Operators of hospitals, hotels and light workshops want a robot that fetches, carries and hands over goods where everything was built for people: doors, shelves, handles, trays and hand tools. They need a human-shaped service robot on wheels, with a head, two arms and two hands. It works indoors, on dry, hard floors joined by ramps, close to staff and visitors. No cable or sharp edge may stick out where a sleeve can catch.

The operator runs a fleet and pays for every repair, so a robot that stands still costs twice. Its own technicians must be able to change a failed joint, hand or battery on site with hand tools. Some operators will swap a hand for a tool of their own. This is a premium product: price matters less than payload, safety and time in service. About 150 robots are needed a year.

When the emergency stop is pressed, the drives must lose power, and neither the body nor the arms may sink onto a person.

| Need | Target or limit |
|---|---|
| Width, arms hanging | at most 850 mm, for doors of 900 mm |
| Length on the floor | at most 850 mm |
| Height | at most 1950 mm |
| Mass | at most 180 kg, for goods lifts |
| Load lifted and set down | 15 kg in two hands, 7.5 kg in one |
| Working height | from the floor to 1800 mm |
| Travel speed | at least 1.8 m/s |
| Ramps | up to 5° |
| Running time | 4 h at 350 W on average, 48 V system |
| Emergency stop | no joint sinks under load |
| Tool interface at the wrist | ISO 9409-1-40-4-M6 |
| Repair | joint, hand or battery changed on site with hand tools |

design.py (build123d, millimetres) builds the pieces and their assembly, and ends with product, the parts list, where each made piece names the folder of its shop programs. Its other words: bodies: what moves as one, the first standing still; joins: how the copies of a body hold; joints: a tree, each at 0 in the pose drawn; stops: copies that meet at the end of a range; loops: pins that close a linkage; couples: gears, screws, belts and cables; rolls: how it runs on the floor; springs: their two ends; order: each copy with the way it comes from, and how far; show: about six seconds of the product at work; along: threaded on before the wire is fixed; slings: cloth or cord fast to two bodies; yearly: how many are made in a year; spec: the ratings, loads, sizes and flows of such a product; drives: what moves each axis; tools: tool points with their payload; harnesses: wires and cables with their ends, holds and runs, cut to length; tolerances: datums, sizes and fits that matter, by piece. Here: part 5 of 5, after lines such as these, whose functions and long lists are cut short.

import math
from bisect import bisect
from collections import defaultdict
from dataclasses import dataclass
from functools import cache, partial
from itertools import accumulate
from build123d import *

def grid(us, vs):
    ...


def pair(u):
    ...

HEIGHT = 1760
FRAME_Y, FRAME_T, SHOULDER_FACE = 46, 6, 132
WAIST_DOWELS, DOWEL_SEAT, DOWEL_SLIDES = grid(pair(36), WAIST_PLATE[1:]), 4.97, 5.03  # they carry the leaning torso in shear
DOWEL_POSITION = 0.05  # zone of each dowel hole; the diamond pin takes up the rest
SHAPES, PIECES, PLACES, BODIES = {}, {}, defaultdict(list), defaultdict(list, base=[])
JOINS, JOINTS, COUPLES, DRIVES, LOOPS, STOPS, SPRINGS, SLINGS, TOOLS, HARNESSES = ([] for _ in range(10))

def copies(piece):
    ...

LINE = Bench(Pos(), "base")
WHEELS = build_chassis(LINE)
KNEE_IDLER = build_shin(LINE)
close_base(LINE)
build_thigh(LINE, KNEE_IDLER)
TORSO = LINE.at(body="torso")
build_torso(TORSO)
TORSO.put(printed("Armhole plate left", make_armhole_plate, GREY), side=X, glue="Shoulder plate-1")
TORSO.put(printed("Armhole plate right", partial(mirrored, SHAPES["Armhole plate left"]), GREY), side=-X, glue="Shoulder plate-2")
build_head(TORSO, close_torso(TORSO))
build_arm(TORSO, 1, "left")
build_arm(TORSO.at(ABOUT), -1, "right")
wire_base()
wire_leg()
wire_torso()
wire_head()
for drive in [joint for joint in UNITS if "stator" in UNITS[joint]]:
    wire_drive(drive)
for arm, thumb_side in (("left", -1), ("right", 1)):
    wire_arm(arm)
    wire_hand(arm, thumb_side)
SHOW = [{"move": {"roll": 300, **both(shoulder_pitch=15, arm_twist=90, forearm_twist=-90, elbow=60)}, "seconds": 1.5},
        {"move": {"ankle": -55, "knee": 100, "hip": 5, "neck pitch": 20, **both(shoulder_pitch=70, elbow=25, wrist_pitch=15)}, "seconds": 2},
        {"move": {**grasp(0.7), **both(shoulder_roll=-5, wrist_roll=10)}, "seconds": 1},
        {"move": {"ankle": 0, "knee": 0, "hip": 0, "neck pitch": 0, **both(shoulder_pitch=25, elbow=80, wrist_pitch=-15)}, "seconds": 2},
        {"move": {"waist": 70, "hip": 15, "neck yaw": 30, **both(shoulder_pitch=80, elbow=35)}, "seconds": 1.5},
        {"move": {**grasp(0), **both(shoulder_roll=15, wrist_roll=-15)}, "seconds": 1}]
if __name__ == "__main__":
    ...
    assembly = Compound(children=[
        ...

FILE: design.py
        *copies("Neck cover"),  # Neck cover
        *copies("Display"),  # Display
        *copies("Fisheye camera"),  # Fisheye camera
        *copies("Camera hub"),  # Camera hub
        *copies("Standoff M3x35"),  # Standoff M3x35
        *copies("Stereo camera"),  # Stereo camera
        *copies("Head band"),  # Head band
        *copies("Visor"),  # Visor
        *copies("Head shell"),  # Head shell
        *copies("Shoulder yoke"),  # Shoulder yoke
        *copies("Shoulder cowl"),  # Shoulder cowl
        *copies("Cap screw M5x14"),  # Cap screw M5x14
        *copies("Motor housing 20"),  # Motor housing 20
        *copies("Motor stator 20"),  # Motor stator 20
        *copies("Rotor shaft 20"),  # Rotor shaft 20
        *copies("Motor rotor 20"),  # Motor rotor 20
        *copies("End shield 20"),  # End shield 20
        *copies("Output bearing 20"),  # Output bearing 20
        *copies("Output flange 20"),  # Output flange 20
        *copies("Flexspline 20"),  # Flexspline 20
        *copies("Circular spline 20"),  # Circular spline 20
        *copies("Wave generator 20"),  # Wave generator 20
        *copies("Cap screw M4x25"),  # Cap screw M4x25
        *copies("Cable tube 20"),  # Cable tube 20
        *copies("Cable liner 20"),  # Cable liner 20
        *copies("Shoulder link"),  # Shoulder link
        *copies("Upper arm link"),  # Upper arm link
        *copies("Drive cap 20"),  # Drive cap 20
        *copies("Cap screw M4x10"),  # Cap screw M4x10
        *copies("Elbow link"),  # Elbow link
        *copies("Cap screw M4x8"),  # Cap screw M4x8
        *copies("Forearm link"),  # Forearm link
        *copies("Wrist link"),  # Wrist link
        *copies("Wrist cover front"),  # Wrist cover front
        *copies("Wrist cover rear"),  # Wrist cover rear
        *copies("Wrist yoke"),  # Wrist yoke
        *copies("Force sensor"),  # Force sensor
        *copies("Sensor cuff"),  # Sensor cuff
        *copies("Yoke cheek"),  # Yoke cheek
        *copies("Palm frame"),  # Palm frame
        *copies("Thumb swing motor"),  # Thumb swing motor
        *copies("Thumb swing shaft"),  # Thumb swing shaft
        *copies("Cap screw M2x8"),  # Cap screw M2x8
        *copies("Hand board"),  # Hand board
        *copies("Cap screw M2x6"),  # Cap screw M2x6
        *copies("Knuckle"),  # Knuckle
        *copies("Finger actuator"),  # Finger actuator
        *copies("Finger actuator rod"),  # Finger actuator rod
        *copies("Finger link"),  # Finger link
        *copies("Hinge pin 2x10"),  # Hinge pin 2x10
        *copies("Fingertip 58"),  # Fingertip 58
        *copies("Finger phalanx"),  # Finger phalanx
        *copies("Hinge pin 2x16"),  # Hinge pin 2x16
        *copies("Phalanx pad"),  # Phalanx pad
        *copies("Fingertip pad"),  # Fingertip pad
        *copies("Cap screw M2x10"),  # Cap screw M2x10
        *copies("Fingertip 48"),  # Fingertip 48
        *copies("Palm cover"),  # Palm cover
        *copies("Thumb base left"),  # Thumb base left
        *copies("Thumb shell"),  # Thumb shell
        *copies("Thumb servo"),  # Thumb servo
        *copies("Thumb servo output"),  # Thumb servo output
        *copies("Thumb tip"),  # Thumb tip
        *copies("Grooved pin 3x26"),  # Grooved pin 3x26
        *copies("Set screw M3x4"),  # Set screw M3x4
        *copies("Hand back cover"),  # Hand back cover
        *copies("Yoke cap"),  # Yoke cap
        *copies("Upper arm shell outer"),  # Upper arm shell outer
        *copies("Upper arm shell inner"),  # Upper arm shell inner
        *copies("Elbow shell outer"),  # Elbow shell outer
        *copies("Elbow shell inner"),  # Elbow shell inner
        *copies("Forearm shell rear"),  # Forearm shell rear
        *copies("Forearm shell front"),  # Forearm shell front
        *copies("Shoulder shell rear"),  # Shoulder shell rear
        *copies("Shoulder shell front"),  # Shoulder shell front
        *copies("Shoulder sleeve"),  # Shoulder sleeve
        *copies("Upper arm sleeve"),  # Upper arm sleeve
        *copies("Elbow sleeve"),  # Elbow sleeve
        *copies("Forearm sleeve"),  # Forearm sleeve
        *copies("Wrist sleeve"),  # Wrist sleeve
        *copies("Thumb base right"),  # Thumb base right
        *copies("Tie mount"),  # Tie mount
    ])

product = {
    "name": "Wheeled humanoid service robot", "yearly": 150,
    "pieces": PIECES, "bodies": BODIES, "joins": JOINS, "joints": JOINTS, "couples": COUPLES, "loops": LOOPS, "stops": STOPS,
    "springs": SPRINGS, "slings": SLINGS, "drives": DRIVES, "tools": TOOLS, "harnesses": HARNESSES, "order": LINE.steps, "show": SHOW,
    "tolerances": {piece: {"features": [{"at": [x, y, z], "position": DOWEL_POSITION} for (x, z), y in grid(WAIST_DOWELS, depths)]}
                   for piece, depths in (("Torso frame", [FRAME_T / 2]), ("Waist plate", pair(FRAME_Y - 4)))},
    "rolls": {"along": [0, -1, 0], "wheels": WHEELS},
    "spec": {"grams": 162000, "size": [None, None, HEIGHT], "volts": 48, "watts": 350, "run_hours": 4},
}
